**Background**

People who live above the ground floor can't reach the outside of their windows safely, and many don't want to clean large panes by hand. We want a window cleaning robot that drives over a vertical pane by itself, wets it and wipes it. We are a moulder of plastic parts for household appliances. We buy in motors, pumps and cells.

**Goals**

- Cleans framed and frameless panes, dry or wet, and doesn't drive off either kind. Frames may be as low as 8 mm.
- Scrubs in the corners of framed panes, to within 5 mm of both sides of the frame.
- Travels at 140 mm/s or more.
- Carries 80 ml of cleaning fluid and sprays it ahead, whichever way it drives.
- Stays on the pane for at least 30 minutes when the mains fails.
- Starts and stops by a button on the robot or by phone, and speaks its warnings.
- The wiping pad comes off by hand for washing.

**Constraints**

- Yearly volume: 200,000.
- Size: 300 x 300 mm at most, and 90 mm off the glass, without cord and rope.
- Mass: 2.1 kg at most with a full tank.
- Supply: our existing mains adapter, 24 V and 96 W, on a round cord of 6 mm.
- Safety rope: a fall pulls on it with 1,000 N, straight off the pane or along it. The rope must still hold at twice that load.
- Handle: the user may pull the robot off the pane with 200 N while it still holds on.
- Environment: water, cleaner and dust outside; damp air must stay away from the electronics.
- Our moulds take two side slides at most.

The designer's answer:

**Staying up while driving**

The hard case is a wet vertical pane. I allow 1.8 kg for the robot, so weight, fluid and some cord pull down with about 20 N. The drive has to climb against that and against the drag of a damp pad, while something presses it onto the glass.

Two spinning round pads that both wipe and walk would be the simplest machine. At the 300 mm limit each is 150 across, and a disc that size leaves a patch (√2 - 1) x 75 = 31 mm deep in every corner. So I separate the jobs: a fan holds the body on, a nearly square pad wipes and seals, and two rubber tracks drive and steer.

The tracks run outside the seal, 218 apart, so no shaft has to be sealed against the suction. They stand in notches of the pad, whose ends wipe off their prints. The seal between body and pad plate measures 135 x 217, which gives 29.3 N a kPa. Springs and edge probes push back with about 14 N.

- Dry pane, friction taken as 0.8, at 3 kPa: (88 - 14) x 0.8 = 59 N of grip. Weight and pad drag ask for about 31 N.
- Wet pane, friction taken as 0.5, at 4.5 kPa: (132 - 14) x 0.5 = 59 N, against about 34 N.

Turning on a wet pane is tighter: I estimate 29 N of grip against 24 N on the worse track.

The pad plate floats 1.5 mm either way on four sprung posts, so the tracks and not the pad carry most of the suction. Hook tape holds the pad, and it peels off by hand.

The fan is an 80 mm closed impeller on a bought brushless motor. At 25,000 rpm its tip runs at 105 m/s; 1.2 x 105² x 0.6 gives about 8 kPa in reserve. That would pull on the body with 234 N, so two cross walls and the ribs of the chassis lead the load to the track modules. The damp exhaust goes down a duct to two slots in the floor, outside the seal.

**Tracks that don't roll back**

Climbing takes 31 N, or 15.5 N a track. At the belt's pitch radius of 20.7 mm that is 0.32 N m, and about 0.43 at 8 kPa. A 24 V motor gives 10 mN m at 8,700 rpm. A worm on a 44-tooth wheel, then 12 to 32 teeth, make 117 to 1. At an estimated efficiency of 43 % that leaves 0.5 N m at 74 rpm, or 160 mm/s.

A spur train would waste less, but weight and cord turn each track back with up to 0.21 N m, so it could need a brake or steady current in a power cut. The worm's lead angle is 4.9 degrees, so it locks itself as long as the friction in its teeth stays above tan 4.9° x cos 20° = 0.08. With grease that margin is thin, and I have to test it with the fan running. If it creeps, a thicker worm must lower that angle, which costs torque.

The frames and gear covers are PA6-GF30, which keeps the gear centres under load. The worm is brass, its wheel acetal, and the second pair sintered steel. The belt has T5 teeth and a polyester cord. At 0.5 N m it pulls with 24 N, so each run needs 12 N of tension; fixed centres 0.3 mm too long give about 20 N. At the 1.2 N m limit of the motor bridge the slack run goes loose, and I have to test that the teeth don't jump.

**Frames, free edges and corners**

Each end has a sprung ABS bumper with 2.5 mm of travel, which shades an optical switch after 1 mm. A round pod stands at each corner, 2.3 mm proud of the bumper's face, so the pods meet a frame first. They ride on the bumper, since otherwise they would block it. Their lower rims are 3 mm off the pane.

For free edges I rule out a sensor that looks at the glass: a clean pane hardly shows. A sprung probe in each pod touches the glass instead, and drops 3 mm past an edge.

Both pods on the left carry a finned TPE ring round the probe, turned at 200 rpm by a small gear motor. The ring must lift off the glass on open runs. A second motor in each pod would do that, but the pod is only 31 mm across. Instead the ring hangs on a cam that a felt ring holds back: one direction of spin screws it down 4.6 mm, the other lifts it. The right pods have plain rollers, so the robot turns half round for the other corners.

**Water, power and the rope**

The polypropylene tank feeds two diaphragm pumps, one for a triple nozzle in each bumper. Weighted pickups follow the fluid however the robot hangs. The nozzle seats point three ways and are drilled, which saves slides.

Ordinary work takes about 2.9 A. At 4 A, which is 96 W, the electronics cut the drives and never the fan. One 3,500 mAh cell takes over the fan when the mains fails. Holding still takes an estimated 15 W, or 5.9 A at 3 V with the converter's losses: 12.6 Wh / 17.7 W = 43 minutes.

The rope ends in a figure-eight knot behind a steel ring, under a 3 mm steel plate bolted to the chassis. A crimped sleeve would hold by friction on a sheath that creeps; the knot holds by its shape. If a knot leaves half of a 4 kN rope, it bears 2,000 N. A steel fairlead turns the rope along the pane and leans on the shell. Two keys under the shell pass part of that push to the track frames.

**Making and putting together**

At this volume nearly every plastic piece is moulded. Walls are mostly 1.4 to 2 mm, with 0.6 degrees of draft on most faces, and no mould has more than two slides. The shell's bosses stand in slots 0.7 mm longer along the radius, which centre it however it shrinks. Seals and pad layers are pressed or die-cut, the worm and axles turned.

The chassis takes the fan, both track modules, tank, pumps, cell and main board from above. The bumpers slide on from the ends, and hoses and leads are plugged. The lid comes last with its cord and rope, and nine screws and two M4 bolts close it from below. Then the pad plate covers all but one of them, which gets a silicone cap. For service the user peels off the pad, twists out the intake screen and pulls off the scrubber rings. Deeper work starts with the four screws of the pad plate.

**Check against the brief**

- Size: met, 271 x 271 x 78 mm.
- Mass: about 1.9 kg with fluid, an estimate; to be weighed.
- Speed: met at 160 mm/s by the gearing; the robot keeps to 80 only toward edges that are near or not yet known.
- Wet and dry panes: grip suffices on the friction I assumed; to be tested, wet turns first.
- Frames from 8 mm: met, the pods start at 3 mm. The bumpers feel only along the line of travel.
- Free edges: to be tested. At full speed a response of 0.2 s costs 32 mm. With a probe 120 mm from the centre and the pad's opening ending at 82.5, that leaves 5.5 mm, and the probe needs much of it to drop. So the robot drives at 80 mm/s until it knows an edge, and slows to that on every later approach, which leaves 21.5 mm.
- Corners: missed at the tip, else to be tested. With the pod against both sides of the frame the fins come within about 3 mm of them, but no bumper feels the frame alongside, so the steering has to bring the pod within 2 mm of it. The very tip of the corner, some 9.5 mm along the diagonal, stays unscrubbed, though a point 5 mm from both sides lies at 7.1. The fins must reach 14.9 mm from their axis, not 12.4, and the pod's skirt, whose mouth is 13.6 mm in radius, must make room for them.
- Fluid: met by a little, to be checked by filling one. The tank encloses 83.5 ml, and pickups, hoses and joint take about 2, which leaves 81.5. It needs its last 2 mm toward the fan for that: 59 x 26 x 2 mm are 3 ml.
- Spray both ways: met, one nozzle at each end.
- Power cut: 43 minutes by the sum above; to be tested with an aged cell. At 80 % of its capacity, 3.5 x 3.6 x 0.8 = 10.1 Wh still last 34, where a cell of 3,000 mAh would last only 29. Neither sum counts the cell's losses at 5.9 A and in the cold; its discharge curves must be worked in, and a larger cell taken if they leave under 30. The robot doesn't start on less than half an hour takes, 17.7 x 0.5 = 8.9 Wh until the draw is measured.
- Supply: met, limited to 96 W.
- Button, phone and speech: provided for, with an antenna on the front wall and a speaker that sounds through slots in the lid's ring; range and loudness to be tested.
- Pad off by hand: met, only hooks and loops hold it.
- Rope: missed. By estimate the knot holds just 2,000 N, without margin, and the steel ring would then reach about 230 MPa, above its yield of about 205, and dish. Held freely at its bolts, the plate would reach 2,000 x 12.3 x 24.7 / 37 / 21 = 780 MPa beside the rope's hole, above its yield of 355. The plate's seat in the chassis is sized for 1,000 N only. Under 1,000 N along the pane, the ABS shell's rear skirt comes to about its short-term yield, without margin. The rope stays tied to the steel plate, but the shell may be marked. Pulled straight off the pane, the shell is short of margin too. The rope must break at 5 kN, for 2,500 N at the knot, which takes about 5 mm of polyester braid instead of 4.3. Fairlead and ring must be widened for it, room found for its thicker knot, and the ring be 4 mm thick, for 230 x (3/4)² = 129 MPa, and the plate 5 mm, for 780 x (3/5)² = 281. The plate's seat and the shell must be worked out for 2,000 N, the shell in stronger but heavier PA6-GF30. To be pull-tested.
- Handle: 200 N off the pane puts about 300 N along the strap. The upper mount would have little margin in PC-ABS, so it is moulded in PA6-GF30, which is about twice as strong; to be pull-tested. The lower one, in PC-ABS on two screws, has still to be worked out.
- Water, dust and damp air: missed at the fan motor. The exhaust is ducted away from the boards, but the duct's roof leaves 0.3 mm open round the fan motor, whose driver stands in the damp stream. A seal there and a damp-proof motor must be added; splashes and dust are to be tested. The tank's neck sinks by 0.4 mm in welding and then ends 2.45 mm under the filler's seat, where a foam ring of 2 mm wouldn't reach it. So the ring is 3 mm thick, and the welded neck squeezes it by 0.55.
- Two slides: met, chassis and bumper take two each and no piece more.
- Yearly volume: not shown; cavities and cycle times for 200,000 are to be worked out.

**Not yet safe over a pavement**

The changes to the rope, its fairlead and ring, the plate, its seat and the shell, and the fan's seal and damp-proof motor, aren't in the model that follows. All of them hold up its release, as does a thicker worm if this one creeps.

design.py (build123d, millimetres) builds the pieces and their assembly, and ends with product, the parts list, where each made piece names the folder of its shop programs. Part 1 of 4:

FILE: design.py
"""Window cleaning robot. The pane is the plane z = 0; the tracks run along y."""

from functools import cache
from math import acos, asin, cos, degrees, hypot, pi, radians, sin, sqrt, tan

from build123d import *


SIZE = 271
HEIGHT = 77.5
WALL = 2
THIN = 1.6  # wall of the small mouldings
DRAFT = 0.6
SHUT_OFF = 3  # lean of the edges at which the halves of a mould shut on each other
ROOT = 0.8  # radius at the roots of walls, ribs and bosses
BOARD = 1.6
WELD = 0.4  # how far an ultrasonic joint sinks; the joints are drawn as moulded, before they sink

# Thread-forming screws: boss, pilot hole, clearance hole, room for the head
BIG = dict(boss=6.2, pilot=2.4, clear=3.2, room=6.2)
SMALL = dict(boss=4.8, pilot=1.8, clear=2.5, room=5.4)
BOLT = dict(clear=4.5, room=8.8)  # M4

# Corner pods
POD_D = 31
POD = (SIZE - POD_D) / 2
POD_Z, POD_SEAM, POD_TOP = 3, 25, 57
POD_FLOOR = POD_SEAM + THIN
POD_RIM = 54.8
POD_EARS, POD_EAR_TOP = [(-16, -13), (-16, 13)], POD_SEAM + 3
ROLLER_SCREWS, ROLLER_AXLE_D, ROLLER_SEAT = [(-9.7, 0), (9.7, 0)], 25.6, 5.6
POD_RIBS = (95, 106.4)  # where they meet the bumper's wall
POD_LOBE, POD_LOBE_W = 24.2, 16.8  # room for the scrubber motor
GUIDE_D, GUIDE_BORE, GUIDE_Z, GUIDE_TOP = 9, 6, 11, 34  # the probe's guide tube
PROBE_D, PROBE_NOSE, PROBE_FLANK = 13, 3, 30
PROBE_STEM, PROBE_STEM_Z, PROBE_STEM_TOP, PROBE_KNURL = 3, 4, 43, 4.5
PROBE_SHANK, PROBE_SHANK_TOP, PROBE_SEAT = 6.2, 18, 28
PROBE_DROP, PROBE_RISE = 3, 1
POD_BOARD_Z = 45.5

# Scrubber drive
SCRUB_MODULE, SCRUB_PINION, SCRUB_GEAR = 0.8, 12, 30
SCRUB_MOTOR = SCRUB_MODULE * (SCRUB_PINION + SCRUB_GEAR) / 2
SCRUB_GEAR_Z, SCRUB_GEAR_TOP = 20, 23.4
SHELF_Z, SHAFT_ROOM_Z = 18, 16.2
SLEEVE_D, SLEEVE_Z = 16, 10.5
CAM_D, CAM_BORE, CAM_Z, CAM_TOP, CAM_KEY = 20, 16.4, 7, 19.6, 4
CAM_PIN, CAM_PIN_L, CAM_PIN_Z = 2, 5, 12.5
CAM_WINDOW = (3, 1.2, 8.8)  # width, height and level of the two windows that hold the ring
LIFT, LIFT_TURN = POD_Z + 1.6, 50  # bumper, sleeve and pins take up 0.6 of play, and the fins bend 1 on the pane
SCRUB_D, SCRUB_FINS, FIN_H, FIN_SWEEP, FIN_RAKE = 25.4, 6, 2.6, 14, 12
FELT, FELT_Z, FELT_TONGUE, FELT_SQUEEZE = 4, 10, 2.4, 0.3

# Bumpers
BUMPER, BUMPER_Z, BUMPER_TOP = 133.2, 5, 57
BUMPER_GAP = 8  # between the two, at mid-side
BUMPER_END = 109
BUMPER_TRAVEL = 2.5
BUMPER_STOP, BUMPER_STOP_HEAD = (32, 121), 5.51  # screws whose heads keep the bumpers on the chassis
BUMPER_RIBS, BUMPER_EDGE = (88, 95, 101), 0.8
ARCH_Y, ARCH_Z, ARCH_CORNER = 60, 51.5, 21  # cut-out round the track cover; its edge leans for the mould
NOZZLE_Z, NOZZLE_W, NOZZLE_H = 27, 32, 11
NOZZLE_BACK, NOZZLE_FRONT = 118.9, 131.8
NOZZLE_PITCH, NOZZLE_FAN, NOZZLE_DIP = 10.5, 35, 12
JET_D, JET_SEAT, JET_L, JET_FLANGE = 0.3, 3.6, 3, 4.6  # swirl insert
NOZZLE_SCREWS = [(-22, 0), (22, 0)]
NOZZLE_BARB = (0, -1.5)
SCOOP_W, SCOOP_H, SCOOP_Y = 76, 26, 128.5
BUMPER_SPRING_X, BUMPER_SPRING_Z = 68, 20
FLAG_X, FLAG_Y, BAY_BOARD_Z = 49.5, 120.5, 21
BALL_D, BALL_Y, BALL_Z, BALL_SCREW_X, BALL_W = 12, 78, 25, 113.5, 16

# Chassis
FLOOR = 14
DECK = FLOOR + WALL
CHASSIS, CHASSIS_TOP = 128, 54.8
NOTCH, BAY_X, BAY_Y = 92, 72, 114  # room for pods and nozzles
TOWER_TOP, SOCKET = 48, 1.5  # a socket centres the boss that is screwed into it
SHELL_SLOT, PLATE_SLOT = 0.7, 0.5  # the seats of shell and pad plate are that much longer along the radius, and take up unlike shrinkage
HOUSING = dict(BIG, room=6.6)  # the shell's screws move with its bosses
LOOM_Z = 51.5  # the level at which the leads run
HOSE_HOLE, LEAD_HOLE, LEAD_HOLE_Z = 9, 6.5, 19.8  # in the end walls
END_TOWER, SIDE_TOWER, CAPPED_TOWER = (82, 117.5), (104, 78), (-25, 63)
PRESSURE_TAP, PRESSURE_PORT = (36, 63), 9
LABEL_W, LABEL_H, LABEL_Y = 30, 10, 63
SWITCH, SWITCH_W, SWITCH_H, SWITCH_Z, SWITCH_EARS, SWITCH_TRAVEL = (45, -55), 24, 11, 20.3, 16, 4
SWITCH_GAP, SWITCH_FOAM = 1, 1.5  # for the gasket under the switch
FRAME, FRAME_TOP, RIB = 48.1, 32.4, 1.6  # ribs beside the fan
BULKHEAD_TOP, BULKHEAD_JOG = 46, [(30, FRAME), (66, 52.2)]  # two cross walls carry the suction to the track modules, round their motors
PROP, PROP_Z = 0.9, 38  # pads on the track frames, against which those walls bear: the floor sags 0.2 a kPa
LUG_RIB, LUG_RIB_TOP = (83.5, 66.5), 24  # round the modules' lugs
SPEAKER, SPEAKER_Z = (-54, 65), 26
MAIN_X, MAIN_Y, MAIN_Z = (-16, 88), (54, 110), 31
MAIN_SCREWS = [(-12, 58), (-12, 106), (79, 58), (84, 106)]
ANTENNA, ANTENNA_SIZE = (50, 47), (30, 6, 0.2)  # on the front wall
SENSOR_W, SENSOR_H, SENSOR_PADS = 23, 11, 4
SENSOR_SCREWS = [(-8.5, 0), (8.5, 0)]

# Pad and its floating plate
PAD_W, PAD_L = 254, 251
OPENING_W, OPENING_L, OPENING_R = 119, 165, 6
PAD_NOTCH_X, PAD_NOTCH_Y, PAD_CORNER = 94, 55.5, 20
CLOTH, PAD_FOAM, LOOPS, HOOKS = 2, 1, 0.5, 0.5
PLATE_Z = CLOTH + PAD_FOAM + LOOPS + HOOKS
PLATE_TOP = PLATE_Z + WALL
PLATE_POST, POST_D, POST_Z = (82, 100), 6.5, 9.5
PLATE_DROP, PLATE_RISE = 1.5, 1.5
SEAL_L, COLLAR_TOP = 201, 11.5  # the seal reaches beyond the opening's ends, so that the tracks get most of the suction
SEAL_COLLAR, SEAL_RIB, SEAL_RIB_Z = (6.4, 8), (10.6, 12), 10  # out from that outline
SEAL_WALL, SEAL_LIP_Z, SEAL_SQUEEZE = 1, 7.8, 0.5

# Track module; its own x runs along the robot, y up from the axles, z outward from the frame
MODULE_X, AXLE_Z = 97, 24
BELT_W, BELT_D, BELT_MID = 17, 48, 12
BELT_PITCH, BELT_TEETH, PULLEY_TEETH = 5, 47, 26  # T5 teeth
PULLEY_R = PULLEY_TEETH * BELT_PITCH / (2 * pi) - 0.4
BELT_STRETCH, BELT_CORD, BELT_CORD_W = 0.3, 0.5, 16  # the centres are that much too long: after 0.1 of play the cords pull with 20 N
AXLE = (BELT_TEETH - PULLEY_TEETH) * BELT_PITCH / 4 + BELT_STRETCH / 2
PULLEY_W, PULLEY_FLANGE, PULLEY_FLANGE_D, PULLEY_SPOKES = 18.3, 0.8, 45, 7
HOOD_L, HOOD_LOW, HOOD_HIGH, HOOD_R, HOOD_W = 108, -19, 27, 18, 22
COVER_W = 35
COVER_SCREWS = [(0, -11), (0, 12)]
COVER_RIB, COVER_RIB_EDGE, COVER_RIB_ROOT = 1.1, HOOD_W + 0.5, 0.5  # ribs in the track cover brace its bearing bosses
COVER_TAB_X, COVER_TAB, COVER_TAB_L, COVER_TAB_PLAY = (37, 47), 1.3, 2.5, 0.1  # two tabs pass the axles' load into the hood's corners
LUG_AT, LUG_SCREWS, LUG = 59.5, (-7.5, 9.5), 2.5
WORM_MODULE, WORM_D, WORM_L, WHEEL_TEETH, WHEEL_W = 0.6, 7, 12, 44, 4
GEAR_MODULE, PINION_TEETH, GEAR_TEETH, SHIFT = 0.8, 12, 32, 0.3
BACKLASH = 0.12  # modules that each tooth is thinner
WHEEL_AT = GEAR_MODULE * (PINION_TEETH + GEAR_TEETH) / 2 - AXLE
WORM_UP = (WORM_MODULE * WHEEL_TEETH + WORM_D) / 2
WORM_IN = -15.2
GEAR_IN, GEAR_W = -10, 7
PINION_SPAN, WHEEL_POST = (-15, GEAR_IN + GEAR_W), 7  # the pinion runs between two posts
CASE_X, CASE_Y, CASE_IN = (-46, 6), (-16, 29.5), -23.2
CASE_SCREWS, CASE_SCREW_IN = [(-40, -10), (-40.2, 12), (-30, 23.6)], CASE_IN + 2.8  # their heads are sunk in the cover
CASE_END, CASE_WALL = 5, 1.4  # where the cover's leaning ends start on the frame
BEARING_BORE, BEARING_D, BEARING_W, BEARING_AT = 4, 9, 4, 9.5  # ball bearing 684, this far along the worm from its middle
CLIP_GROOVE, CLIP_D, CLIP = 3.2, 7, 0.6  # E-clip DIN 6799
MOTOR_D, MOTOR_FACE, MOTOR_SHAFT, MOTOR_SHAFT_L, MOTOR_HOLES = 27.7, 8.3, 2.3, 16, 16  # RS-385 face
AXLE_D, AXLE_FLAT, AXLE_SPAN = 6, 2.3, (-17.4, 21.7)
BUSH_BORE, JOURNAL_D, JOURNAL_L = 4, 3.96, 3.8
BUSH_D, BUSH_L, IDLER_PIN, WHEEL_PIN = 8, 4, 5, 3

# Fan
INTAKE_D, INTAKE_FLAT, INTAKE_Z = 78, 54, 8
INTAKE_RINGS, INTAKE_PITCH, INTAKE_HOLE = 6, 3.9, 2
INTAKE_BORE, INTAKE_LUG, INTAKE_TWIST, DETENT_ARM = 62, (34, 12), 40, 10
FAN_D, FAN_EYE, IMPELLER_D, BLADES, VANES = 94, 32.6, 80, 9, 12
SHROUD_Z, CARRIER_Z, DUCT_Z, DUCT_TOP = 19, 32.5, 39, 49
EYE_Z, TIP_Z, BACK_Z, HUB_Z, IMPELLER_TOP = 22, 24.5, 30.3, 25, 31.8
FAN_EAR = (38, 38)
FAN_MOTOR_D, FAN_MOTOR_L, FAN_MOTOR_Z, FAN_MOTOR_EARS, FAN_MOTOR_EAR_Z = 38, 17, 34.3, 24.5, 42
SPOUT_W, LINING = 34, 3
CHUTE_X, CHUTE_Y, CHUTE_R = (-66.5, -49), (-45, 20), 1.4  # the exhaust falls through it to the floor
TUNNEL_X, TUNNEL_Y, TUNNEL_TOP = -91, -10.5, 26.3  # and passes under the left motor
OUTLETS, OUTLET_W, OUTLET_Y = (-76.5, -84.5), 6.5, (-41.5, -14)  # to slots outside the seal
FAN_SHAFT, FAN_SHAFT_FLAT, BALANCE_RIM = 4, 1.5, (37.5, 0.3)

# Water, battery and tether
TANK_X, TANK_Y, TANK_Z, TANK_TOP = (26, 88), (-109, -51), 24.5, 54.5
TANK_EARS = [(20.5, -88), (93.5, -71)]
TANK_RESTS, TANK_VENT = [(70, -60), (55, -103)], (78, -60)
TANK_BARBS, TANK_BARB_X, TANK_BARB_Z = (-72.5, -81), 29, 21.5
PICKUP_X, SINKER_X, SINKER_D, SINKER_L = 32, 72, 8, 10
BARB_D, BARB_BORE, BARB_L = 3, 1.3, 8
HOSE_D, HOSE_CLAMP_D, HOSE_CLAMP_L, HOSE_CLAMP_AT = 4, 5, 4, 2  # a sleeve, this far from the stub's root, squeezes each end of the two pressure hoses
ROUND_D, ROUND_Z = 19, 28  # pumps and battery, and the height of their axes
PUMPS, PUMP_L, PUMP_PORTS = [(-42, -68), (-48, -95)], 38, 4.5
BATTERY, BATTERY_L = (-18, 95), 69
CRADLES, CRADLE_W, CRADLE_L = [(-52, -68), (-72, -95), (-70, 95), (-35, 95)], 24, 12
CRADLE_SQUEEZE = 0.6
ROPE_STOP_D, ROPE_STOP_BORE, ROPE_STOP_L = 8.4, 4.6, 3  # steel ring between the rope's knot and the anchor plate
ROPE_STOP_ROUND, ROPE_STOP_EDGE = 0.8, 0.2  # its radii toward the knot and toward the plate
# The rope's middle through its figure-eight knot and along the tail, from the ring's underside
KNOT = [(0, 0, 0), (-0.5, 2.3, -3.9), (-2.7, 4.9, -5), (-2.8, 8.2, -6), (0.2, 10.7, -9.1), (3.2, 11.6, -12.2), (4.2, 9.6, -15.8),
        (2.4, 6.2, -17), (-0.5, 3.7, -14.9), (-1.6, 4.4, -10.5), (0.6, 5.9, -7.8), (1.5, 6.7, -4.6), (-1.8, 6.5, -0.7), (-4.3, 4.1, -0.9),
        (-4.4, 0.4, -2.9), (-3.3, -1, -6.1), (1.1, 0.8, -9.1), (2.8, 3.6, -11.6), (1.8, 7, -12.6), (-0.7, 9.7, -15.2)]
KNOT_TAIL = [(-0.5, 13, -17), (0.5, 17, -16), (2, 22, -11), (3, 27, -8), (3.5, 36, -7.5)]
ANCHOR_Y, ANCHOR_Z, ANCHOR_BOLT, ANCHOR_CORD_Y, ANCHOR = -103.5, 44, 18.5, -106.5, 3

# Top shell, round cover and handle
SHELL, SHELL_R, SHELL_Z, SHELL_TOP = 257, 22, 57.2, 62
RIM_D, RIM_TOP = 203.6, 69
TRIM_D, TRIM_TOP = 199.4, 68.4
LEDGE_D, TRIM_FOOT, TRIM_BRIM, TRIM_NOTCH = 186.6, 63.2, TRIM_TOP - 1.5, 3.4
TRIM_PEG_R, TRIM_PEGS = 96, (90, 210, 330)
SLOT_R, SLOT_ANGLE, SLOT_STEP, SLOTS = 97.7, 119, 2.1, 5
ROUND_COVER_D, ROUND_COVER_TOP, COVER_GAP, TRIM_GAP = 190, 68, 0.75, 0.5
DISH_D, DISH_R, DISH_Z = 187, 380, 56
RIB_PITCH, RIB_HEIGHT = 2, 0.25
LID_SCREW_R, LID_SCREW_Z = 88.5, 56.5
LID_RIBS, LID_RIB, LID_RIB_Z = (94.2, 101), 1.3, 55.6  # two rings under the shell carry the handle's pull
HANDLE_R, HANDLE_TOP = 580, HEIGHT + THIN
MOUNT_W, MOUNT_END, UPPER_Y, LOWER_Y, MOUNT_ARC = 34, 99.4, 53, -78, 80
POCKET_R, POCKET_Z = 91, 58.5
POCKET_W = MOUNT_W + 0.6  # with room for the vestige of a mount's gate
STRAP_W, STRAP, WEBBING, STITCH_X, STITCH = 33, 2, 1.5, 13.5, 3.4
TONGUE_W, TONGUE_END = 16, (-85.4, 59.2)  # the webbing turns round a steel bar at each end
STRAP_BAR, STRAP_BAR_L, STRAP_LAP, BAR_TACKS = 3, 30, 25, (4, 12.5, 21)  # and is sewn back on itself
STRAP_POSTS = [(x, y) for y in (TONGUE_END[1] - 4, TONGUE_END[0] + 4) for x in (-11.7, 11.7)]  # the bars lie behind them
MOUNT_SCREW = (0, 86.8)
BUTTON_D, BUTTON_Y = 17.4, 73.5
LIGHT_SLIT = [(0, BUTTON_Y + 2.8), (0, BUTTON_Y + 6.3)]
BUTTON_STOP, BUTTON_TRAVEL, TACT_H = 70, 1, 4.7  # the button holds the switch in by 0.3 of its 1.3
BUTTON_SCREWS, BUTTON_PADS = [(-10.5, 0), (10.5, 0)], 5
BUTTON_SLOT, BUTTON_FOAM, BUTTON_SEAT = (8.4, 4.6), 1, 0.72  # for the lead's plug; a gasket under the board shuts it
PLUG_ANGLE, PLUG_FROM, PLUG_TO, PLUG_W, PLUG_Z, PLUG_SLOPE, PLUG = -45, 68, 102.4, 22, 62.9, 11, 2.5
NECK_R, NECK_D, NECK_BORE, NECK_TOP, FILLER_Z, FILLER_FOAM = 86.5, 12.8, 9, 57.45, 59.5, 3  # the neck sinks with the tank's weld, and then squeezes the foam by 0.55
STUD_R, STUD_D, STUD_HEAD, STUD_Z = 75.5, 4.4, 7, 55  # the fill plug's tether
CORD_X, CORD_Y, CORD_D, ROPE_D = 6.2, -107.5, 6, 4.3
CORD_GUIDE_Y, CORD_GUIDE_TOP, CORD_RING = -114.8, 66.5, 10
FAIRLEAD_HEAD, FAIRLEAD_TOP = 9, 68
FAIRLEAD_D, FAIRLEAD_BORE, FAIRLEAD_FOOT = 8, 5, 7
FAIRLEAD_BOSS, FAIRLEAD_BOSS_TOP = 11.4, 64.7  # the shell's boss runs on under the cord guide, and is tied to the rim there
KEY_W, KEY_Z, KEY_PLAY = 4, 54.6, 0.4  # two keys of the shell pass the fairlead's push on to the track frames
FORK_W, FORK_TOP = 26, 59.5  # the frames' forks, in which they stand
CORD_GUIDE_SCREWS = [(-13.7, -111), (13.7, -111)]

# Bought units: N20 gear motor and loudspeaker
GEAR_MOTOR_MICRO_W = 12  # width
GEAR_MOTOR_MICRO_H = 10  # thickness over the flats
GEAR_MOTOR_MICRO_GEARS = 9  # gearbox length
GEAR_MOTOR_MICRO_CAN = 15  # motor length behind the gearbox
GEAR_MOTOR_MICRO_BACK = 27  # length behind the front, terminals or encoder included
GEAR_MOTOR_MICRO_SHAFT = 3  # shaft diameter
GEAR_MOTOR_MICRO_FLAT = 2.5  # shaft over its flat
GEAR_MOTOR_MICRO_SHAFT_L = 10  # shaft length from the front
GEAR_MOTOR_MICRO_BOSS = 4  # boss round the shaft, diameter
GEAR_MOTOR_MICRO_BOSS_H = 0.8  # boss height
GEAR_MOTOR_MICRO_APART = 9  # the two M1.6 threads, centre to centre
GEAR_MOTOR_MICRO_ENCODER = 0  # width of the encoder's board, 0 without
SPEAKER_D = 28  # outside diameter
SPEAKER_H = 5  # depth over all
SPEAKER_RIM = 2  # width of the gasket on the rim
SPEAKER_RIM_H = 0.6  # gasket thickness
SPEAKER_TRAY = 2.6  # basket depth, rim to floor
SPEAKER_FLOOR = 22  # diameter of the basket's floor
SPEAKER_CUP = 13.5  # magnet cup diameter
SPEAKER_VENT = 2.2  # vents in the floor

ADD, CUT, KEEP = Mode.ADD, Mode.SUBTRACT, Mode.INTERSECT
CENTRE = [(0, 0)]
FACING = Plane((0, 0, NOZZLE_Z), x_dir=(-1, 0, 0), z_dir=(0, 1, 0))  # looks out through the front bumper
MOTOR_SEAT = Plane((MOTOR_FACE, WORM_UP, WORM_IN), x_dir=(0, -1, 0), z_dir=(-1, 0, 0))
PLUG_SLANT = Plane((PLUG_FROM, 0, PLUG_Z), x_dir=(cos(radians(PLUG_SLOPE)), 0, sin(radians(PLUG_SLOPE))), z_dir=(-sin(radians(PLUG_SLOPE)), 0, cos(radians(PLUG_SLOPE))))


# ---------------------------------------------------------------- places and outlines

def lean(height, draft=DRAFT):
    return abs(height) * tan(radians(draft))


def polar(r, angle):
    return r * cos(radians(angle)), r * sin(radians(angle))


def circle_of(r, count, first=0):
    return [polar(r, first + 360 * k / count) for k in range(count)]


def four(x, y):
    return [(x, y), (-x, y), (x, -y), (-x, -y)]


def around(points, x, y):
    return [(x + u, y + v) for u, v in points]


def field(x0, x1, y0, y1, r=0):
    with BuildSketch() as outline:
        with Locations(((x0 + x1) / 2, (y0 + y1) / 2)):
            RectangleRounded(abs(x1 - x0), abs(y1 - y0), r) if r else Rectangle(abs(x1 - x0), abs(y1 - y0))
    return outline.sketch


def centred(w, h, r=0, at=(0, 0)):
    return field(at[0] - w / 2, at[0] + w / 2, at[1] - h / 2, at[1] + h / 2, r)


def discs(d, points=CENTRE):
    with BuildSketch() as outline:
        with Locations(*points):
            Circle(d / 2)
    return outline.sketch


def link(a, b, width):
    """A bar with round ends about the points a and b."""
    with BuildSketch() as outline:
        SlotCenterPoint(((a[0] + b[0]) / 2, (a[1] + b[1]) / 2), b, width)
    return outline.sketch


def radial(points, width, more):
    """Slots that point at the centre, longer than wide by more."""
    ends = lambda x, y: [(x * (1 + s * more / hypot(x, y)), y * (1 + s * more / hypot(x, y))) for s in (-0.5, 0.5)]
    return Sketch([link(*ends(*at), width).face() for at in points])


def polygon(points):
    with BuildSketch() as outline:
        Polygon(*points, align=None)
    return outline.sketch


def blades(count, r0, r1, sweep, thick):
    """Curved blades that run from radius r0 to r1 and sweep through an angle."""
    with BuildSketch() as outline:
        with BuildLine(mode=Mode.PRIVATE):
            middle = ThreePointArc(polar(r0, 0), polar((r0 + r1) / 2, 0.55 * sweep), polar(r1, sweep))
        with PolarLocations(0, count):
            SlotArc(middle, thick)
    return outline.sketch


def d_bore(d, flat):
    return discs(d) - field(-d, d, flat, d)


def two_flats(d, flat):
    return discs(d) & field(-d, d, -flat, flat)


def gear(module, teeth, first=0, shift=0):
    """Involute teeth of 20 degrees with moulding backlash; the first tooth stands at the angle given."""
    pitch = module * teeth / 2
    base, root, tip = pitch * cos(radians(20)), pitch + module * (shift - 1.25), pitch + module * (shift + 1)
    involute = lambda r: tan(acos(base / r)) - acos(base / r)
    half = lambda r: degrees((pi / 2 + 2 * shift * tan(radians(20)) - BACKLASH) / teeth + involute(pitch) - involute(max(r, base)))
    flank = [root, (root + tip) / 2, tip]
    edges = []
    for k in range(teeth):
        a = first + 360 * k / teeth
        edges += [Edge.make_three_point_arc(*[polar(r, a - half(r)) for r in flank]),
                  Edge.make_line(polar(tip, a - half(tip)), polar(tip, a + half(tip))),
                  Edge.make_three_point_arc(*[polar(r, a + half(r)) for r in flank[::-1]]),
                  Edge.make_line(polar(root, a + half(root)), polar(root, a + 360 / teeth - half(root)))]
    with BuildSketch() as outline:
        make_face(edges)
    return outline.sketch


# ---------------------------------------------------------------- features of the piece being built

def drafted(outline, z0, z1, mode=ADD, draft=DRAFT, on=Plane.XY):
    """Extrudes an outline from z0, where it has its size, to z1, narrowing by the draft."""
    solids = []
    for face in outline.faces():
        solid = extrude(face if face.normal_at().Z > 0 else -face, abs(z1 - z0), taper=draft, mode=Mode.PRIVATE).solid()
        solids.append(on.offset(z0) * (solid if z1 > z0 else solid.mirror(Plane.XY)))
    add(solids, mode=mode)


def slab(outline, z0, z1, mode=ADD, on=Plane.XY):
    drafted(outline, min(z0, z1), max(z0, z1), mode, 0, on)


def posts(points, z0, z1, d, mode=ADD, draft=DRAFT, on=Plane.XY):
    """Round posts or cored holes, d across at their end z1 and wider at z0 by the draft."""
    h = abs(z1 - z0)
    seats = [Plane(on.from_local_coords((x, y, z0)), z_dir=on.z_dir if z1 > z0 else -on.z_dir) for x, y in points]
    add([Solid.make_cone(d / 2 + lean(h, draft), d / 2, h, s) if draft else Solid.make_cylinder(d / 2, h, s) for s in seats], mode=mode)


def holes(points, z0, z1, d, on=Plane.XY):
    posts(points, z0, z1, d, CUT, 0, on)


def cored(points, mouth, end, d, on=Plane.XY):
    """Holes with draft, d across at their mouth."""
    posts(points, mouth, end, d - 2 * lean(end - mouth), CUT, on=on)


def pilots(points, mouth, end, screw, on=Plane.XY):
    """Holes for thread-forming screws, with a lead-in."""
    cored(points, mouth, end, screw["pilot"], on)
    posts(points, mouth, mouth + (0.3 if end > mouth else -0.3), screw["pilot"] - 0.1, CUT, 45, on)


def bosses(points, z0, z1, screw, end, on=Plane.XY):
    """Screw bosses from z0 to z1, with pilot holes as far as end."""
    posts(points, z0, z1, screw["boss"], on=on)
    pilots(points, z1, end, screw, on)


def towers(points, z0, z1, screw, floor=WALL, wall=1.5):
    """Hollow posts, open at z0, in which a screw's head bears on the floor at z1."""
    posts(points, z0, z1, screw["room"] + 2 * wall)
    posts(points, z0, z1 - floor if z1 > z0 else z1 + floor, screw["room"], CUT)
    holes(points, z0, z1, screw["clear"])


def lead_in(points, mouth, inward, d, size=0.3):
    """A chamfer at the mouth of holes that run along z, inward 1 or -1."""
    posts(points, mouth, mouth + inward * (size + 0.1), d - 0.2, CUT, 45)


def sockets(points, z, way, screw, play=0.18):
    """Collars on towers that end at z, which centre the bosses that are screwed to them."""
    posts(points, z, z + way * SOCKET, screw["room"] + 2.9)
    posts(points, z + way * SOCKET, z, screw["boss"] + play, CUT)
    lead_in(points, z + way * SOCKET, -way, screw["boss"] + play, 0.5)


def slotted_sockets(points, z, screw, more, play=0.3):
    """Collars on towers that end at z. Their slots centre a wide piece by its bosses, however it shrinks."""
    posts(points, z, z + SOCKET, screw["room"] + 2.9)
    drafted(radial(points, screw["boss"] + play + 2 * lean(SOCKET), more), z + SOCKET, z, CUT)
    drafted(radial(points, screw["boss"] + play + 0.8, more), z + SOCKET, z + SOCKET - 0.5, CUT, 45)
    slab(radial(points, screw["clear"], more), z - WALL, z, CUT)


def shear_joint(bore, z, wall=1.1):
    """A spigot on z for the bore(inset) of its mate: a pilot, and under it a step of 0.3 interference that melts."""
    slab(bore(-0.15) - bore(wall), z, z + WELD)
    slab(bore(0.05) - bore(wall), z + WELD, z + WELD + 1.2)


def turned(profile, mode=ADD, on=Plane.XY):
    """Revolves a profile of (radius, z) points about z."""
    add(on * revolve(Plane.XZ * polygon(profile), Axis.Z, mode=Mode.PRIVATE), mode=mode)


def barbs(points, z0, way, on, behind=WALL + 0.2):
    """Tapered stubs for 2 x 4 hose, bored on into what they stand on."""
    posts(points, z0 - 0.5 * way, z0 + way * BARB_L, BARB_D - 0.4, draft=2, on=on)
    cored(points, z0 + way * BARB_L, z0 - way * behind, BARB_BORE, on)


def top_edges(builder):
    return builder.faces().sort_by(Axis.Z)[-1].outer_wire().edges()


def roots(builder, z, way=1):
    """The inside corners in which walls, ribs and bosses stand on a floor at z (way 1) or hang from it (way -1)."""
    levels = [(face, way * (face.center(CenterOf.BOUNDING_BOX).Z - z)) for face in builder.faces()]
    floor = {edge for face, level in levels if abs(level) < 0.001 and face.geom_type == GeomType.PLANE for edge in face.edges()}
    return ShapeList(edge for face, level in levels if level > 0.001 for edge in face.edges() if edge in floor)


def clear_of(outline, edges):
    """The edges whose middles lie outside an outline."""
    return edges.filter_by(lambda edge: not any(face.is_inside((*tuple(edge @ 0.5)[:2], 0)) for face in outline.faces()))


# ---------------------------------------------------------------- chassis

HOUSING_SCREWS = four(*END_TOWER) + four(*SIDE_TOWER)
LUG_POINTS = [p for z in LUG_SCREWS for p in four(MODULE_X + z, LUG_AT)]
HANGING_BOSSES = [(LUG_POINTS, 8.5, BIG), (four(BALL_SCREW_X, BALL_Y), 10.5, SMALL)]  # under the floor
BAY_SCREWS = [p for at in four(FLAG_X, FLAG_Y) for p in around(SENSOR_SCREWS, *at)]
SWITCH_ENDS = [(s * (SWITCH_W - SWITCH_H) / 2, 0) for s in (-1, 1)]
SWITCH_SCREWS = around([(-SWITCH_EARS, 0), (SWITCH_EARS, 0)], *SWITCH)
ANCHOR_BOLTS = [(-ANCHOR_BOLT, ANCHOR_Y), (ANCHOR_BOLT, ANCHOR_Y)]
BUMPER_STOPS, STOP_CORE, STOP_CORE_TOP = four(*BUMPER_STOP), 3.2, CHASSIS_TOP - 10
WALL_HOLES = [([(0, NOZZLE_BARB[1])], HOSE_HOLE, 1), ([(0, NOZZLE_BARB[1])], HOSE_HOLE, -1), ([(s * FLAG_X, LEAD_HOLE_Z - NOZZLE_Z) for s in (1, -1)], LEAD_HOLE, -1)]


def opening(out=0, length=OPENING_L):
    """The suction chamber's outline, grown by out."""
    return centred(OPENING_W + 2 * out, length + 2 * out, OPENING_R + out)


def sealed(out):
    """The outline that the plate's seal follows."""
    return opening(out, SEAL_L)


def chute_outline(inset=0, r=0):
    return field(CHUTE_X[0] + inset, CHUTE_X[1] - inset, CHUTE_Y[0] + inset, CHUTE_Y[1] - inset, r)


def tunnel_outline(inset=0, r=0):
    return field(TUNNEL_X + inset, CHUTE_X[0] + 6, CHUTE_Y[0] + inset, TUNNEL_Y - inset, r)


def ribs(lines, z0, z1, thick=RIB):
    """Ribs along pairs of points."""
    for a, b in lines:
        drafted(link(a, b, thick), z0, z1, draft=0.5)


def at_both_ends(lines):
    return [[(s * x, s * y) for x, y in line] for line in lines for s in (1, -1)]


def at_four_corners(lines):
    return [pair for a, b in lines for pair in zip(four(*a), four(*b))]


def chassis_outline(bays, inset=0):
    with BuildSketch() as outline:
        Rectangle(2 * (CHASSIS - inset), 2 * (CHASSIS - inset))
        with GridLocations(2 * CHASSIS, 2 * CHASSIS, 2, 2):
            RectangleRounded(2 * (CHASSIS - NOTCH + inset), 2 * (CHASSIS - NOTCH + inset), 8 + inset, mode=CUT)
        if bays:
            with GridLocations(0, 2 * CHASSIS, 1, 2):
                RectangleRounded(2 * (BAY_X + inset), 2 * (CHASSIS - BAY_Y + inset), 1 + inset, mode=CUT)
    return outline.sketch


def both_ends(outline):
    return outline + Rot(0, 0, 180) * outline


def make_chassis():
    pocket = around(SWITCH_ENDS, *SWITCH)
    window = field(MODULE_X - 0.4, SIZE / 2, -HOOD_L / 2 - 0.3, HOOD_L / 2 + 0.3) + field(MODULE_X + CASE_IN - 0.5, MODULE_X, CASE_X[0] - 0.4, MOTOR_FACE + 1)
    drain = field(-26, 26, BAY_Y + 3, SIZE / 2, 2)
    outlets = Sketch([field(x - OUTLET_W / 2, x + OUTLET_W / 2, *OUTLET_Y, 1).face() for x in OUTLETS])
    bayonet = discs(INTAKE_BORE) + (Rot(0, 0, INTAKE_TWIST) * centred(2 * INTAKE_LUG[0] + 4, INTAKE_LUG[1] + 1) & discs(2 * INTAKE_LUG[0] + 1))
    # two springy arms beside the bore, whose noses drop 0.7 into the intake cover's collar
    bore = INTAKE_BORE / 2
    behind_arm = ((discs(INTAKE_BORE + 5.8) - discs(INTAKE_BORE + 3)) & field(-3, DETENT_ARM, 0, SIZE)) + field(-3.6, -2.2, bore - 1, bore + 2.8)
    bayonet = bayonet - discs(3, [(0, s * (bore + 0.65)) for s in (1, -1)]) + both_ends(behind_arm)
    end, (lug_x, lug_y), side = MODULE_X - 1.6, LUG_RIB, CHASSIS - 1.5
    bulkhead = [(-end, FRAME), *BULKHEAD_JOG, (end, BULKHEAD_JOG[1][1])]
    with BuildPart() as chassis:
        slab(chassis_outline(False), FLOOR, DECK)
        with BuildPart():  # wall, with openings for the anchor plate, hoses and leads
            drafted(chassis_outline(True), DECK, CHASSIS_TOP)
            drafted(chassis_outline(True, WALL), CHASSIS_TOP, DECK, CUT)
            drafted(centred(48, 12, at=(0, BAY_Y)), CHASSIS_TOP, LOOM_Z - 2.5, CUT)
            drafted(centred(2 * ANCHOR_BOLT + 15, 12, at=(0, -BAY_Y)), CHASSIS_TOP, ANCHOR_Z - 0.3, CUT)
            for points, d, s in WALL_HOLES:
                holes(points, s * (BAY_Y - WALL - 1), s * (BAY_Y + 1), d, FACING)
            drafted(Sketch([link((0.95 * x, 0.95 * y), (1.05 * x, 1.05 * y), 9).face() for x, y in four(NOTCH + 1, NOTCH + 1)]), CHASSIS_TOP, 45, CUT)
            drafted(Sketch([centred(1.3, 7, at=at).face() for at in four(BUMPER_SPRING_X - 4.2, BAY_Y + 2.5)]), DECK, BUMPER_SPRING_Z + 3)
        # bulkheads, and the ribs that tie them to the modules' lugs and to the side walls
        ribs(at_both_ends(zip(bulkhead, bulkhead[1:])), DECK, BULKHEAD_TOP)
        ribs(at_both_ends([((FRAME, 0.3 - FRAME), (FRAME, FRAME + 1.7))]), DECK, FRAME_TOP, 1.5)
        ribs(at_both_ends([((lug_x, BULKHEAD_JOG[1][1]), (lug_x, lug_y)), ((-lug_x, FRAME), (-lug_x, lug_y))]), DECK, LUG_RIB_TOP, 1.5)
        ribs(at_four_corners([((lug_x, lug_y), (side, lug_y))]), DECK, LUG_RIB_TOP, 1.4)
        ribs(at_four_corners([((MODULE_X + CASE_IN + 1, LUG_AT), (MODULE_X + LUG_SCREWS[1], LUG_AT))]), FLOOR, 9)
        ribs(at_four_corners([((MODULE_X + LUG_SCREWS[0], FRAME), (MODULE_X + LUG_SCREWS[0], NOTCH - 1))]), FLOOR, 8.7)
        with BuildPart():  # rib for the plate's seal
            drafted(sealed(SEAL_RIB[1]), FLOOR, SEAL_RIB_Z)
            drafted(sealed(SEAL_RIB[0]), SEAL_RIB_Z, FLOOR, CUT)
        with BuildPart():  # speaker seat
            posts([SPEAKER], DECK, SPEAKER_Z, SPEAKER_D)
            posts([SPEAKER], SPEAKER_Z, DECK, SPEAKER_D - 3.2, CUT)
            drafted(centred(6, 5, at=(SPEAKER[0] + SPEAKER_D / 2, SPEAKER[1])), SPEAKER_Z, DECK + 3, CUT)
        barbs([PRESSURE_TAP], DECK, 1, Plane.XY)
        # screw towers and bosses, and the radii at the roots of all this
        posts(TANK_RESTS, DECK, TANK_Z, 3)
        bosses(four(*FAN_EAR), DECK, CARRIER_Z - WALL, BIG, FLOOR + 1.4)
        bosses(BAY_SCREWS, DECK, BAY_BOARD_Z, SMALL, FLOOR + 1.2)
        for points, low, screw in HANGING_BOSSES:
            posts(points, FLOOR, low, screw["boss"])
            pilots(points, DECK, low, screw)
        towers([CAPPED_TOWER], FLOOR, TOWER_TOP, BIG)
        towers(ANCHOR_BOLTS, FLOOR, ANCHOR_Z, BOLT, 2.5)
        towers(HOUSING_SCREWS, FLOOR, TOWER_TOP, HOUSING)
        slotted_sockets(HOUSING_SCREWS, TOWER_TOP, HOUSING, SHELL_SLOT)
        bosses(BUMPER_STOPS, DECK, CHASSIS_TOP, BIG, STOP_CORE_TOP + WALL)
        posts(BUMPER_STOPS, FLOOR, STOP_CORE_TOP, STOP_CORE, CUT)
        fillet(roots(chassis, FLOOR, -1) + clear_of(chute_outline(-0.5), roots(chassis, DECK)), ROOT)
        with BuildPart():  # ribs that tie the towers to the walls
            ribs(at_four_corners([((NOTCH - 1.2, lug_y), (NOTCH - 1.2, NOTCH + 7))]), DECK, LUG_RIB_TOP, 1.4)
            ribs([((x + 3 * s, y), (x + 6 * s, 1.3 - BAY_Y)) for x, y in ANCHOR_BOLTS for s in (1, -1)], DECK, ANCHOR_Z - 1, 1.8)
            ribs(at_four_corners([(END_TOWER, (END_TOWER[0], side)), ((SIDE_TOWER[0], lug_y + 0.2), (SIDE_TOWER[0], NOTCH - 1.3)), (BUMPER_STOP, (BUMPER_STOP[0], BAY_Y - 1.2))]), DECK, TOWER_TOP - 1)
            for points, bore in ((ANCHOR_BOLTS, BOLT["room"]), (HOUSING_SCREWS, HOUSING["room"]), (BUMPER_STOPS, STOP_CORE)):
                holes(points, DECK, TOWER_TOP, bore + 1.5)
        bosses(TANK_EARS, DECK, TANK_Z, BIG, FLOOR + 1.4)
        bosses(MAIN_SCREWS, DECK, MAIN_Z, BIG, DECK + 1)
        # openings for the track modules, ball guides and air
        slab(both_ends(window + drain) + outlets + bayonet, FLOOR, DECK + ROOT, CUT)
        gaps = [centred(12, BALL_W + 1.1, at=at) for at in four(CHASSIS, BALL_Y)]
        drafted(both_ends(field(MODULE_X, SIZE / 2, -HOOD_L / 2 - 0.9, HOOD_L / 2 + 0.9)) + gaps, CHASSIS_TOP, DECK, CUT)
        # suction chamber: label field, switch pocket, the pad plate's posts
        slab(centred(LABEL_W, LABEL_H, 3, (0, LABEL_Y)), FLOOR, FLOOR + 0.4, CUT)
        drafted(link(*SWITCH_SCREWS, SMALL["boss"]) + link(*pocket, SWITCH_H + 3), DECK, SWITCH_Z - SWITCH_GAP)
        posts(SWITCH_SCREWS, SWITCH_Z - SWITCH_GAP, SWITCH_Z, SMALL["boss"] - 0.2)
        drafted(link(*pocket, SWITCH_H), FLOOR, SWITCH_Z - SWITCH_GAP - 1.5, CUT, 5)
        slab(centred(7.4 + SWITCH_TRAVEL, 5.4, at=SWITCH), FLOOR, SWITCH_Z, CUT)
        pilots(SWITCH_SCREWS, SWITCH_Z, FLOOR + 0.9, SMALL)
        bosses(four(*PLATE_POST), FLOOR, POST_Z, dict(BIG, boss=POST_D), DECK)
        with BuildPart():
            # a kerb that laps the foot of the exhaust duct, stops of the bayonet, pockets of the cradles
            slab(chute_outline(THIN + 0.1, CHUTE_R) + tunnel_outline(THIN + 0.1, CHUTE_R) - chute_outline(THIN + 1.3) - tunnel_outline(THIN + 1.3), DECK, DECK + 2)
            slab(both_ends(field(INTAKE_BORE / 2 + 0.5, INTAKE_LUG[0], -INTAKE_LUG[1] / 2 - 2, -INTAKE_LUG[1] / 2)), DECK, DECK + 1.8)
            drafted(Sketch([centred(CRADLE_L + 3, 3.5, at=(x, y + s * (CRADLE_W - 0.5) / 2)).face() for x, y in CRADLES for s in (1, -1)]), DECK, ROUND_Z)
            drafted(Sketch([centred(CRADLE_L, CRADLE_W, at=at).face() for at in CRADLES]), ROUND_Z, DECK, CUT)
    return chassis.part

def make_intake_cover():
    r, flat, collar = INTAKE_D / 2, INTAKE_FLAT / 2, INTAKE_BORE / 2 - 0.1
    lug_r, lug_w = INTAKE_LUG
    with BuildPart() as cover:
        turned([(0, INTAKE_Z), (flat, INTAKE_Z), (r, FLOOR - 1.2), (r, FLOOR), (r - 1.4, FLOOR), (flat - 0.3, INTAKE_Z + THIN), (0, INTAKE_Z + THIN)])
        fillet(cover.edges().filter_by(GeomType.CIRCLE).sort_by(Axis.Z)[0], 12)
        turned([(collar - THIN, INTAKE_Z + 2), (collar, INTAKE_Z + 2.5), (collar - 0.08, DECK + 1), (collar - 0.8, DECK + 1.8), (collar - THIN + 0.1, DECK + 1.8)])
        inside = cover.edges().filter_by(GeomType.CIRCLE).filter_by_position(Axis.Z, INTAKE_Z + THIN + 0.1, FLOOR - 0.1)
        fillet(inside.filter_by(lambda edge: edge.radius < collar + 0.1), ROOT)
        for angle in (0, -INTAKE_TWIST):  # notches for the detents, locked and open: it fits either way round
            drafted(Rot(0, 0, angle) * both_ends(centred(2.8, 6, at=(0, collar))), DECK + 1.8, FLOOR - 0.5, CUT)
        # bayonet lugs, each over a pad that bears on the chassis
        slab(centred(INTAKE_D, lug_w) & (discs(2 * lug_r) - discs(2 * collar - 1)), DECK, DECK + 1.8)
        with BuildPart():
            turned([(collar - 0.5, INTAKE_Z + 2.5), (r - 1, FLOOR - 0.6), (r - 1, FLOOR), (collar - 0.5, FLOOR)])
            drafted(centred(2 * INTAKE_D, lug_w + 0.2), INTAKE_Z, FLOOR, KEEP)
        holes(CENTRE + [p for k in range(1, INTAKE_RINGS + 1) for p in circle_of(k * INTAKE_PITCH, 6 * k)], INTAKE_Z - 1, INTAKE_Z + WALL, INTAKE_HOLE)
    return cover.part


def make_screw_cap():
    with BuildPart() as cap:
        turned([(0, 0), (3.7, 0), (3.7, 4.4), (3.1, 5), (1.8, 5), (1.8, 1.6), (0, 1.6)])
    return cap.part


def make_cradle():
    with BuildPart() as cradle:
        slab(centred(CRADLE_W, CRADLE_W + CRADLE_SQUEEZE, 2) - discs(ROUND_D - CRADLE_SQUEEZE), -CRADLE_L / 2, CRADLE_L / 2)
    return cradle.part


def make_switch_gasket():
    with BuildPart() as gasket:
        slab(link(*SWITCH_ENDS, SWITCH_H) - centred(8 + SWITCH_TRAVEL, 6, 0.5), 0, SWITCH_FOAM)
    return gasket.part


ANCHOR_ROPE = (CORD_X, CORD_Y - ANCHOR_Y)


def make_anchor_plate(reamed=True):
    with BuildPart() as plate:
        with BuildSketch():
            add(field(-ANCHOR_BOLT - 6.5, ANCHOR_BOLT + 6.5, -BAY_Y - 0.5 - ANCHOR_Y, 10, 3))
            with Locations((-ANCHOR_BOLT, 0), (ANCHOR_BOLT, 0)):
                Circle(2.7, mode=CUT)  # M4 clinch nuts
            with Locations(ANCHOR_ROPE):
                Circle((FAIRLEAD_FOOT if reamed else FAIRLEAD_FOOT - 0.4) / 2, mode=CUT)
            cord = (-CORD_X, ANCHOR_CORD_Y - ANCHOR_Y)
            add(discs(11.1, [cord]) & centred(30, 10, at=cord), mode=CUT)  # strain relief hole 11.1 x 10
        extrude(amount=ANCHOR)
    return plate.part


FAIRLEAD_L, FAIRLEAD_HEAD_L = FAIRLEAD_TOP - ANCHOR_Z, FAIRLEAD_TOP - CORD_GUIDE_TOP - 0.1
FAIRLEAD_PRESS, FAIRLEAD_MOUTH, FAIRLEAD_EDGE = 0.04, 1.5, 0.3


def make_fairlead():
    """The rope turns over its round mouth. It stands on the anchor plate and leans on a boss of the shell, so that a fall passes the cord guide by."""
    foot, body, head, bore = (FAIRLEAD_FOOT + FAIRLEAD_PRESS) / 2, FAIRLEAD_D / 2, FAIRLEAD_HEAD / 2, FAIRLEAD_BORE / 2
    neck, top, edge = FAIRLEAD_L - FAIRLEAD_HEAD_L, FAIRLEAD_L, FAIRLEAD_EDGE
    with BuildPart() as fairlead:
        turned([(bore, 0), (foot - edge, 0), (foot, edge), (foot, ANCHOR), (body, ANCHOR), (body, neck), (head, neck), (head, top - edge), (head - edge, top), (bore, top)])
        fillet(fairlead.faces().sort_by(Axis.Z)[-1].inner_wires()[0].edges(), FAIRLEAD_MOUTH)
    return fairlead.part


def make_rope_stop():
    """It slides on the rope and spans the fairlead's foot, so that the knot bears on the anchor plate and meets no sharp edge."""
    with BuildPart() as ring:
        with BuildSketch():
            Circle(ROPE_STOP_D / 2)
            Circle(ROPE_STOP_BORE / 2, mode=CUT)
        extrude(amount=ROPE_STOP_L)
        fillet(ring.faces().sort_by(Axis.Z)[0].edges(), ROPE_STOP_ROUND)
        fillet(ring.faces().sort_by(Axis.Z)[-1].edges(), ROPE_STOP_EDGE)
    return ring.part


def make_rope_knot():
    """The rope's own inner end, tied in a figure-eight stopper knot; the tail's tip is heat-sealed, core and sheath together."""
    with BuildPart() as knot:
        with BuildLine():
            Spline(*KNOT, *KNOT_TAIL, tangents=[(0, 0, -1), (0, 1, 0)], tangent_scalars=(1, 1))
        with BuildSketch():
            Circle(ROPE_D / 2)
        sweep()
    return knot.part


# ---------------------------------------------------------------- pad

def pad_outline():
    with BuildSketch() as outline:
        Rectangle(PAD_W, PAD_L)
        with Locations(*four(POD, POD)):
            Circle(PAD_CORNER, mode=CUT)
        add(both_ends(field(PAD_NOTCH_X, PAD_W, -PAD_NOTCH_Y, PAD_NOTCH_Y)), mode=CUT)
        fillet(outline.vertices(), 4)
    return outline.sketch


def pad_layer(thickness):
    with BuildPart() as layer:
        slab(pad_outline() - opening(), 0, thickness)
    return layer.part


def make_pad_cloth():
    return pad_layer(CLOTH)


def make_pad_foam():
    return pad_layer(PAD_FOAM)


def make_pad_loops():
    """Loop velour on the pad's back, which the plate's hooks hold."""
    return pad_layer(LOOPS)


def make_hook_tape():
    with BuildPart() as tape:
        add(pad_layer(HOOKS))
        holes(four(*PLATE_POST), 0, HOOKS, 11)  # the plate's screws are reached through these
    return tape.part


def make_pad_plate():
    cup_top = FLOOR - PLATE_RISE
    rim = offset(pad_outline(), -0.5, mode=Mode.PRIVATE) - offset(pad_outline(), -2, mode=Mode.PRIVATE) - centred(2 * PAD_W, 2 * PAD_NOTCH_Y + 22)
    with BuildPart() as plate:
        drafted(pad_outline(), PLATE_Z, PLATE_TOP, draft=2)
        drafted(rim, PLATE_TOP, PLATE_TOP + 2.8, draft=2)
        # the collar that the seal's lip runs on, with its lead-in, and the wall of the recess
        drafted(sealed(SEAL_COLLAR[1]), PLATE_TOP, COLLAR_TOP - 1.2)
        drafted(sealed(SEAL_COLLAR[1] - lean(COLLAR_TOP - 1.2 - PLATE_TOP)), COLLAR_TOP - 1.2, COLLAR_TOP, draft=25)
        drafted(sealed(SEAL_COLLAR[0]), COLLAR_TOP, PLATE_TOP, CUT)
        drafted(opening(THIN), PLATE_TOP, COLLAR_TOP)
        drafted(opening(-0.05), COLLAR_TOP, PLATE_Z, CUT)
        ledge = centred(SIZE, SIZE) - offset(pad_outline(), -1.7, mode=Mode.PRIVATE)
        fillet(clear_of(ledge, roots(plate, PLATE_TOP)), ROOT)
        # cups round the posts; the springs stand round them
        towers(four(*PLATE_POST), PLATE_Z, cup_top, dict(room=10, clear=POST_D + 0.5), cup_top - POST_Z - PLATE_DROP, THIN)
        slab(radial(four(*PLATE_POST), POST_D + 0.5, PLATE_SLOT), POST_Z, cup_top, CUT)
        fillet(roots(plate, PLATE_TOP).filter_by(lambda edge: edge.is_closed), 0.5)
        for y0, y1 in ((OPENING_L / 2 + 0.8, SEAL_L / 2 + SEAL_COLLAR[0] + 0.8), (SEAL_L / 2 + SEAL_RIB[1] + 2, PAD_L / 2 - 1)):  # ribs
            slab(both_ends(Sketch([field(x - 0.6, x + 0.6, y0, y1).face() for x in (-50, -25, 0, 25, 50)])), PLATE_TOP, PLATE_TOP + 2.8)
    return plate.part


SEAL_BASE = SEAL_RIB_Z - 0.9
LIP_ROOT = SEAL_RIB[0] - SEAL_WALL
LIP_ROOT_Z = SEAL_LIP_Z + LIP_ROOT - SEAL_COLLAR[1] + SEAL_SQUEEZE


def make_plate_seal():
    """A channel that grips the chassis' rib, and a lip at 45 degrees that the outside air presses onto the plate's collar."""
    with BuildPart() as seal:
        slab(sealed(SEAL_RIB[1] + SEAL_WALL) - sealed(LIP_ROOT), SEAL_BASE, FLOOR - ROOT)
        slab(sealed(SEAL_RIB[1] - 0.2) - sealed(SEAL_RIB[0] + 0.2), SEAL_RIB_Z, FLOOR, CUT)
        drafted(sealed(LIP_ROOT + SEAL_WALL), LIP_ROOT_Z, SEAL_LIP_Z, draft=45)
        drafted(sealed(LIP_ROOT), LIP_ROOT_Z, SEAL_LIP_Z, CUT, 45)
    return seal.part


# ---------------------------------------------------------------- bumpers and nozzles

POD_BOSSES = [(POD + (x - y) / sqrt(2), POD + (x + y) / sqrt(2)) for x, y in POD_EARS]


def left_and_right(points):
    return [(s * x, y) for s in (1, -1) for x, y in points]


def bumper_inside(z):
    return BUMPER - WALL - lean(z - BUMPER_Z)


def bumper_arch():
    """The cut-out round a track cover, seen along x."""
    with BuildSketch(mode=Mode.PRIVATE) as arch:
        Polygon((-30, 0), (ARCH_Y, 0), (ARCH_Y - lean(ARCH_Z, SHUT_OFF), ARCH_Z), (-30, ARCH_Z), align=None)
        fillet(arch.vertices().group_by(Axis.Y)[-1].sort_by(Axis.X)[-1], ARCH_CORNER)
    return arch.sketch


def behind_arms():
    """What lies beyond the ends of the arms, seen along x."""
    return polygon([(-30, 0), (BUMPER_GAP / 2 - lean(BUMPER_TOP, SHUT_OFF), 0), (BUMPER_GAP / 2, BUMPER_TOP), (-30, BUMPER_TOP)])


def bumper_hollow(inset, mode):
    """The room under the flange. Its corners are cut off across the pods, so that the walls end there in leaning gussets."""
    side, flange, across = BUMPER - inset, BUMPER_TOP - WALL, 2 * hypot(POD, POD)
    with BuildPart(mode=Mode.PRIVATE) as room:
        drafted(field(-side, side, -10, side), BUMPER_Z, flange)
        drafted(Rot(0, 0, 45) * centred(across, across), BUMPER_Z, flange, KEEP, SHUT_OFF)
        fillet(top_edges(room), ROOT)
    add(room.part, mode=mode)


def bumper_envelope():
    """The bumper's outer shape, cut back round the two pods."""
    with BuildPart(mode=Mode.PRIVATE) as block:
        drafted(field(-BUMPER, BUMPER, 0, BUMPER), BUMPER_Z, BUMPER_TOP)
        chamfer(top_edges(block).sort_by(Axis.Y)[1:], BUMPER_EDGE)
    add(block.part)
    for s in (1, -1):
        drafted(discs(POD_D + 1.7, [(s * POD, POD)]), BUMPER_TOP, BUMPER_Z, CUT)
        drafted(field(s * BUMPER_END, s * SIZE, BUMPER_END, SIZE), BUMPER_TOP, BUMPER_Z, CUT)
    slab(behind_arms(), -SIZE, SIZE, CUT, Plane.YZ)


def scoop(grow, back, mode):
    mouth = FACING.offset(BUMPER + 0.4 - back) * centred(SCOOP_W + grow, SCOOP_H + 2 * grow, 10 + grow, (0, 2.5))
    floor = FACING.offset(SCOOP_Y - back) * centred(NOZZLE_W + 6 + grow, NOZZLE_H + 4 + 2 * grow, 7 + grow)
    loft([mouth, floor], ruled=True, mode=mode)


def nozzle_outline(grow=0):
    reach = (NOZZLE_W - NOZZLE_H) / 2
    return link((-reach, 0), (reach, 0), NOZZLE_H + 2 * grow)


@cache
def make_bumper():
    flange = BUMPER_TOP - WALL
    window = [(123, 0), (123, 70), (96, 70), (96, 88), (74, 110), (74, 116), (22, 116), (20, 118)]
    boss = BIG["boss"] + 2 * lean(BUMPER_TOP - TOWER_TOP)
    with BuildPart() as bumper:
        bumper_envelope()
        bumper_hollow(WALL, CUT)
        slab(bumper_arch(), -SIZE, SIZE, CUT, Plane.YZ)
        slab(polygon(window + [(-x, y) for x, y in window[::-1]]), flange - 1, BUMPER_TOP, CUT)
        # slots round the shell's bosses, of which the two at the front end the stroke, and round the stop screws, which keep it on
        for at, size, before, beyond in ((END_TOWER, boss, 0.5, 0), (SIDE_TOWER, boss, 0.5, 0.4), (BUMPER_STOP, BUMPER_STOP_HEAD, 0, 0.4)):
            for x, y in left_and_right([at]):
                slab(field(x - size / 2 - 0.3, x + size / 2 + 0.3, y - size / 2 - before, y + size / 2 + BUMPER_TRAVEL + beyond, 2.5), flange - 1, BUMPER_TOP, CUT)
        # ribs inside the arms
        drafted(Sketch([field(s * (BUMPER - 4.3), s * (BUMPER - 1.2), y - 0.85, y + 0.85).face() for y in BUMPER_RIBS for s in (1, -1)]), flange, BUMPER_Z + 1, draft=0.5)
        # two ribs tie each pod boss to the wall
        feet = [[(BUMPER - 1.6, at) for at in POD_RIBS], [(at, BUMPER - 1.6) for at in POD_RIBS]]
        for k in (0, 1):
            ties = [link(*ends, 1.6).face() for boss_at, foot in zip(POD_BOSSES, feet) for ends in zip(left_and_right([boss_at]), left_and_right([foot[k]]))]
            drafted(Sketch(ties), flange, POD_EAR_TOP + 1)
        bosses(left_and_right(POD_BOSSES), flange, POD_EAR_TOP, BIG, POD_EAR_TOP + 11)
        posts(left_and_right(POD_BOSSES), BUMPER_TOP, POD_EAR_TOP + 12.5, 3.4, CUT)
        # hollow for the nozzle
        scoop(1, WALL, ADD)
        bosses(NOZZLE_SCREWS, SCOOP_Y, NOZZLE_BACK + THIN, SMALL, SCOOP_Y - 0.6, FACING)
        scoop(0, 0, CUT)
        slab(nozzle_outline(0.15), SCOOP_Y - WALL - 1, SCOOP_Y + 1, CUT, FACING)
        # pips that grip the springs' ends, flags for the optical switches
        pips = left_and_right([(BUMPER_SPRING_X, BUMPER_SPRING_Z - NOZZLE_Z)])
        posts(pips, BUMPER - 1.5, BUMPER - 9, 4.95, draft=2, on=FACING)
        cored(pips, BUMPER - 9, BUMPER - WALL - 0.3, 2.4, FACING)
        drafted(Sketch([centred(1.8, 5.5, at=at).face() for at in left_and_right([(FLAG_X, 1)])]), BUMPER - 1.5, FLAG_Y + 1, on=FACING)
    return bumper.part


NOZZLE_ARC = 40
JETS = [(Vector(s * NOZZLE_PITCH, 0, NOZZLE_FRONT - NOZZLE_BACK - 1.3 - 1.6 * abs(s)),
         Vector(s * tan(radians(NOZZLE_FAN)), -tan(radians(NOZZLE_DIP)), 1).normalized()) for s in (-1, 0, 1)]


def make_nozzle_block(drilled=True):
    high = NOZZLE_FRONT - NOZZLE_BACK
    with BuildPart() as block:
        drafted(nozzle_outline(), 0, high + 1)
        slab(discs(2 * NOZZLE_ARC, [(0, high - NOZZLE_ARC)]), -NOZZLE_H, NOZZLE_H, KEEP, Plane.XZ)
        slab(link(*NOZZLE_SCREWS, 7), 0, THIN)
        with BuildPart(mode=CUT):
            drafted(nozzle_outline(-THIN), 0, high)
            slab(discs(2 * NOZZLE_ARC, [(0, high - 3.6 - NOZZLE_ARC)]), -NOZZLE_H, NOZZLE_H, KEEP, Plane.XZ)
        holes(NOZZLE_SCREWS, 0, THIN, SMALL["clear"])
        for at, way in JETS:
            turned([(0, 0), (JET_FLANGE / 2 + 0.1, 0), (JET_FLANGE / 2 + 3.3, 4), (0, 4)], CUT, Plane(at, z_dir=way))
            if drilled:
                holes(CENTRE, 0.5, -JET_L - 0.5, JET_SEAT, Plane(at, z_dir=way))
    return block.part


def make_nozzle_cap():
    with BuildPart() as cap:
        slab(nozzle_outline(), -1.4 - WELD, -WELD)
        shear_joint(lambda inset: nozzle_outline(-THIN - inset), -WELD)
        barbs([NOZZLE_BARB], -1.4 - WELD, -1, Plane.XY)
    return cap.part


# ---------------------------------------------------------------- corner pods; their -x points at the robot's centre

POD_POSTS = [(y, x) for x, y in SENSOR_SCREWS]
N20_HOLES = [(-SCRUB_MOTOR, s * GEAR_MOTOR_MICRO_APART / 2) for s in (-1, 1)]  # N20 gear motor face


def pod_outline(inset=0):
    return discs(POD_D - 2 * inset) + field(inset - POD_LOBE, 0, inset - POD_LOBE_W / 2, POD_LOBE_W / 2 - inset, 3 - inset)


def pod_ears():
    return Sketch([link(at, (at[0] + 2, at[1] / 3), 7.2).face() for at in POD_EARS])
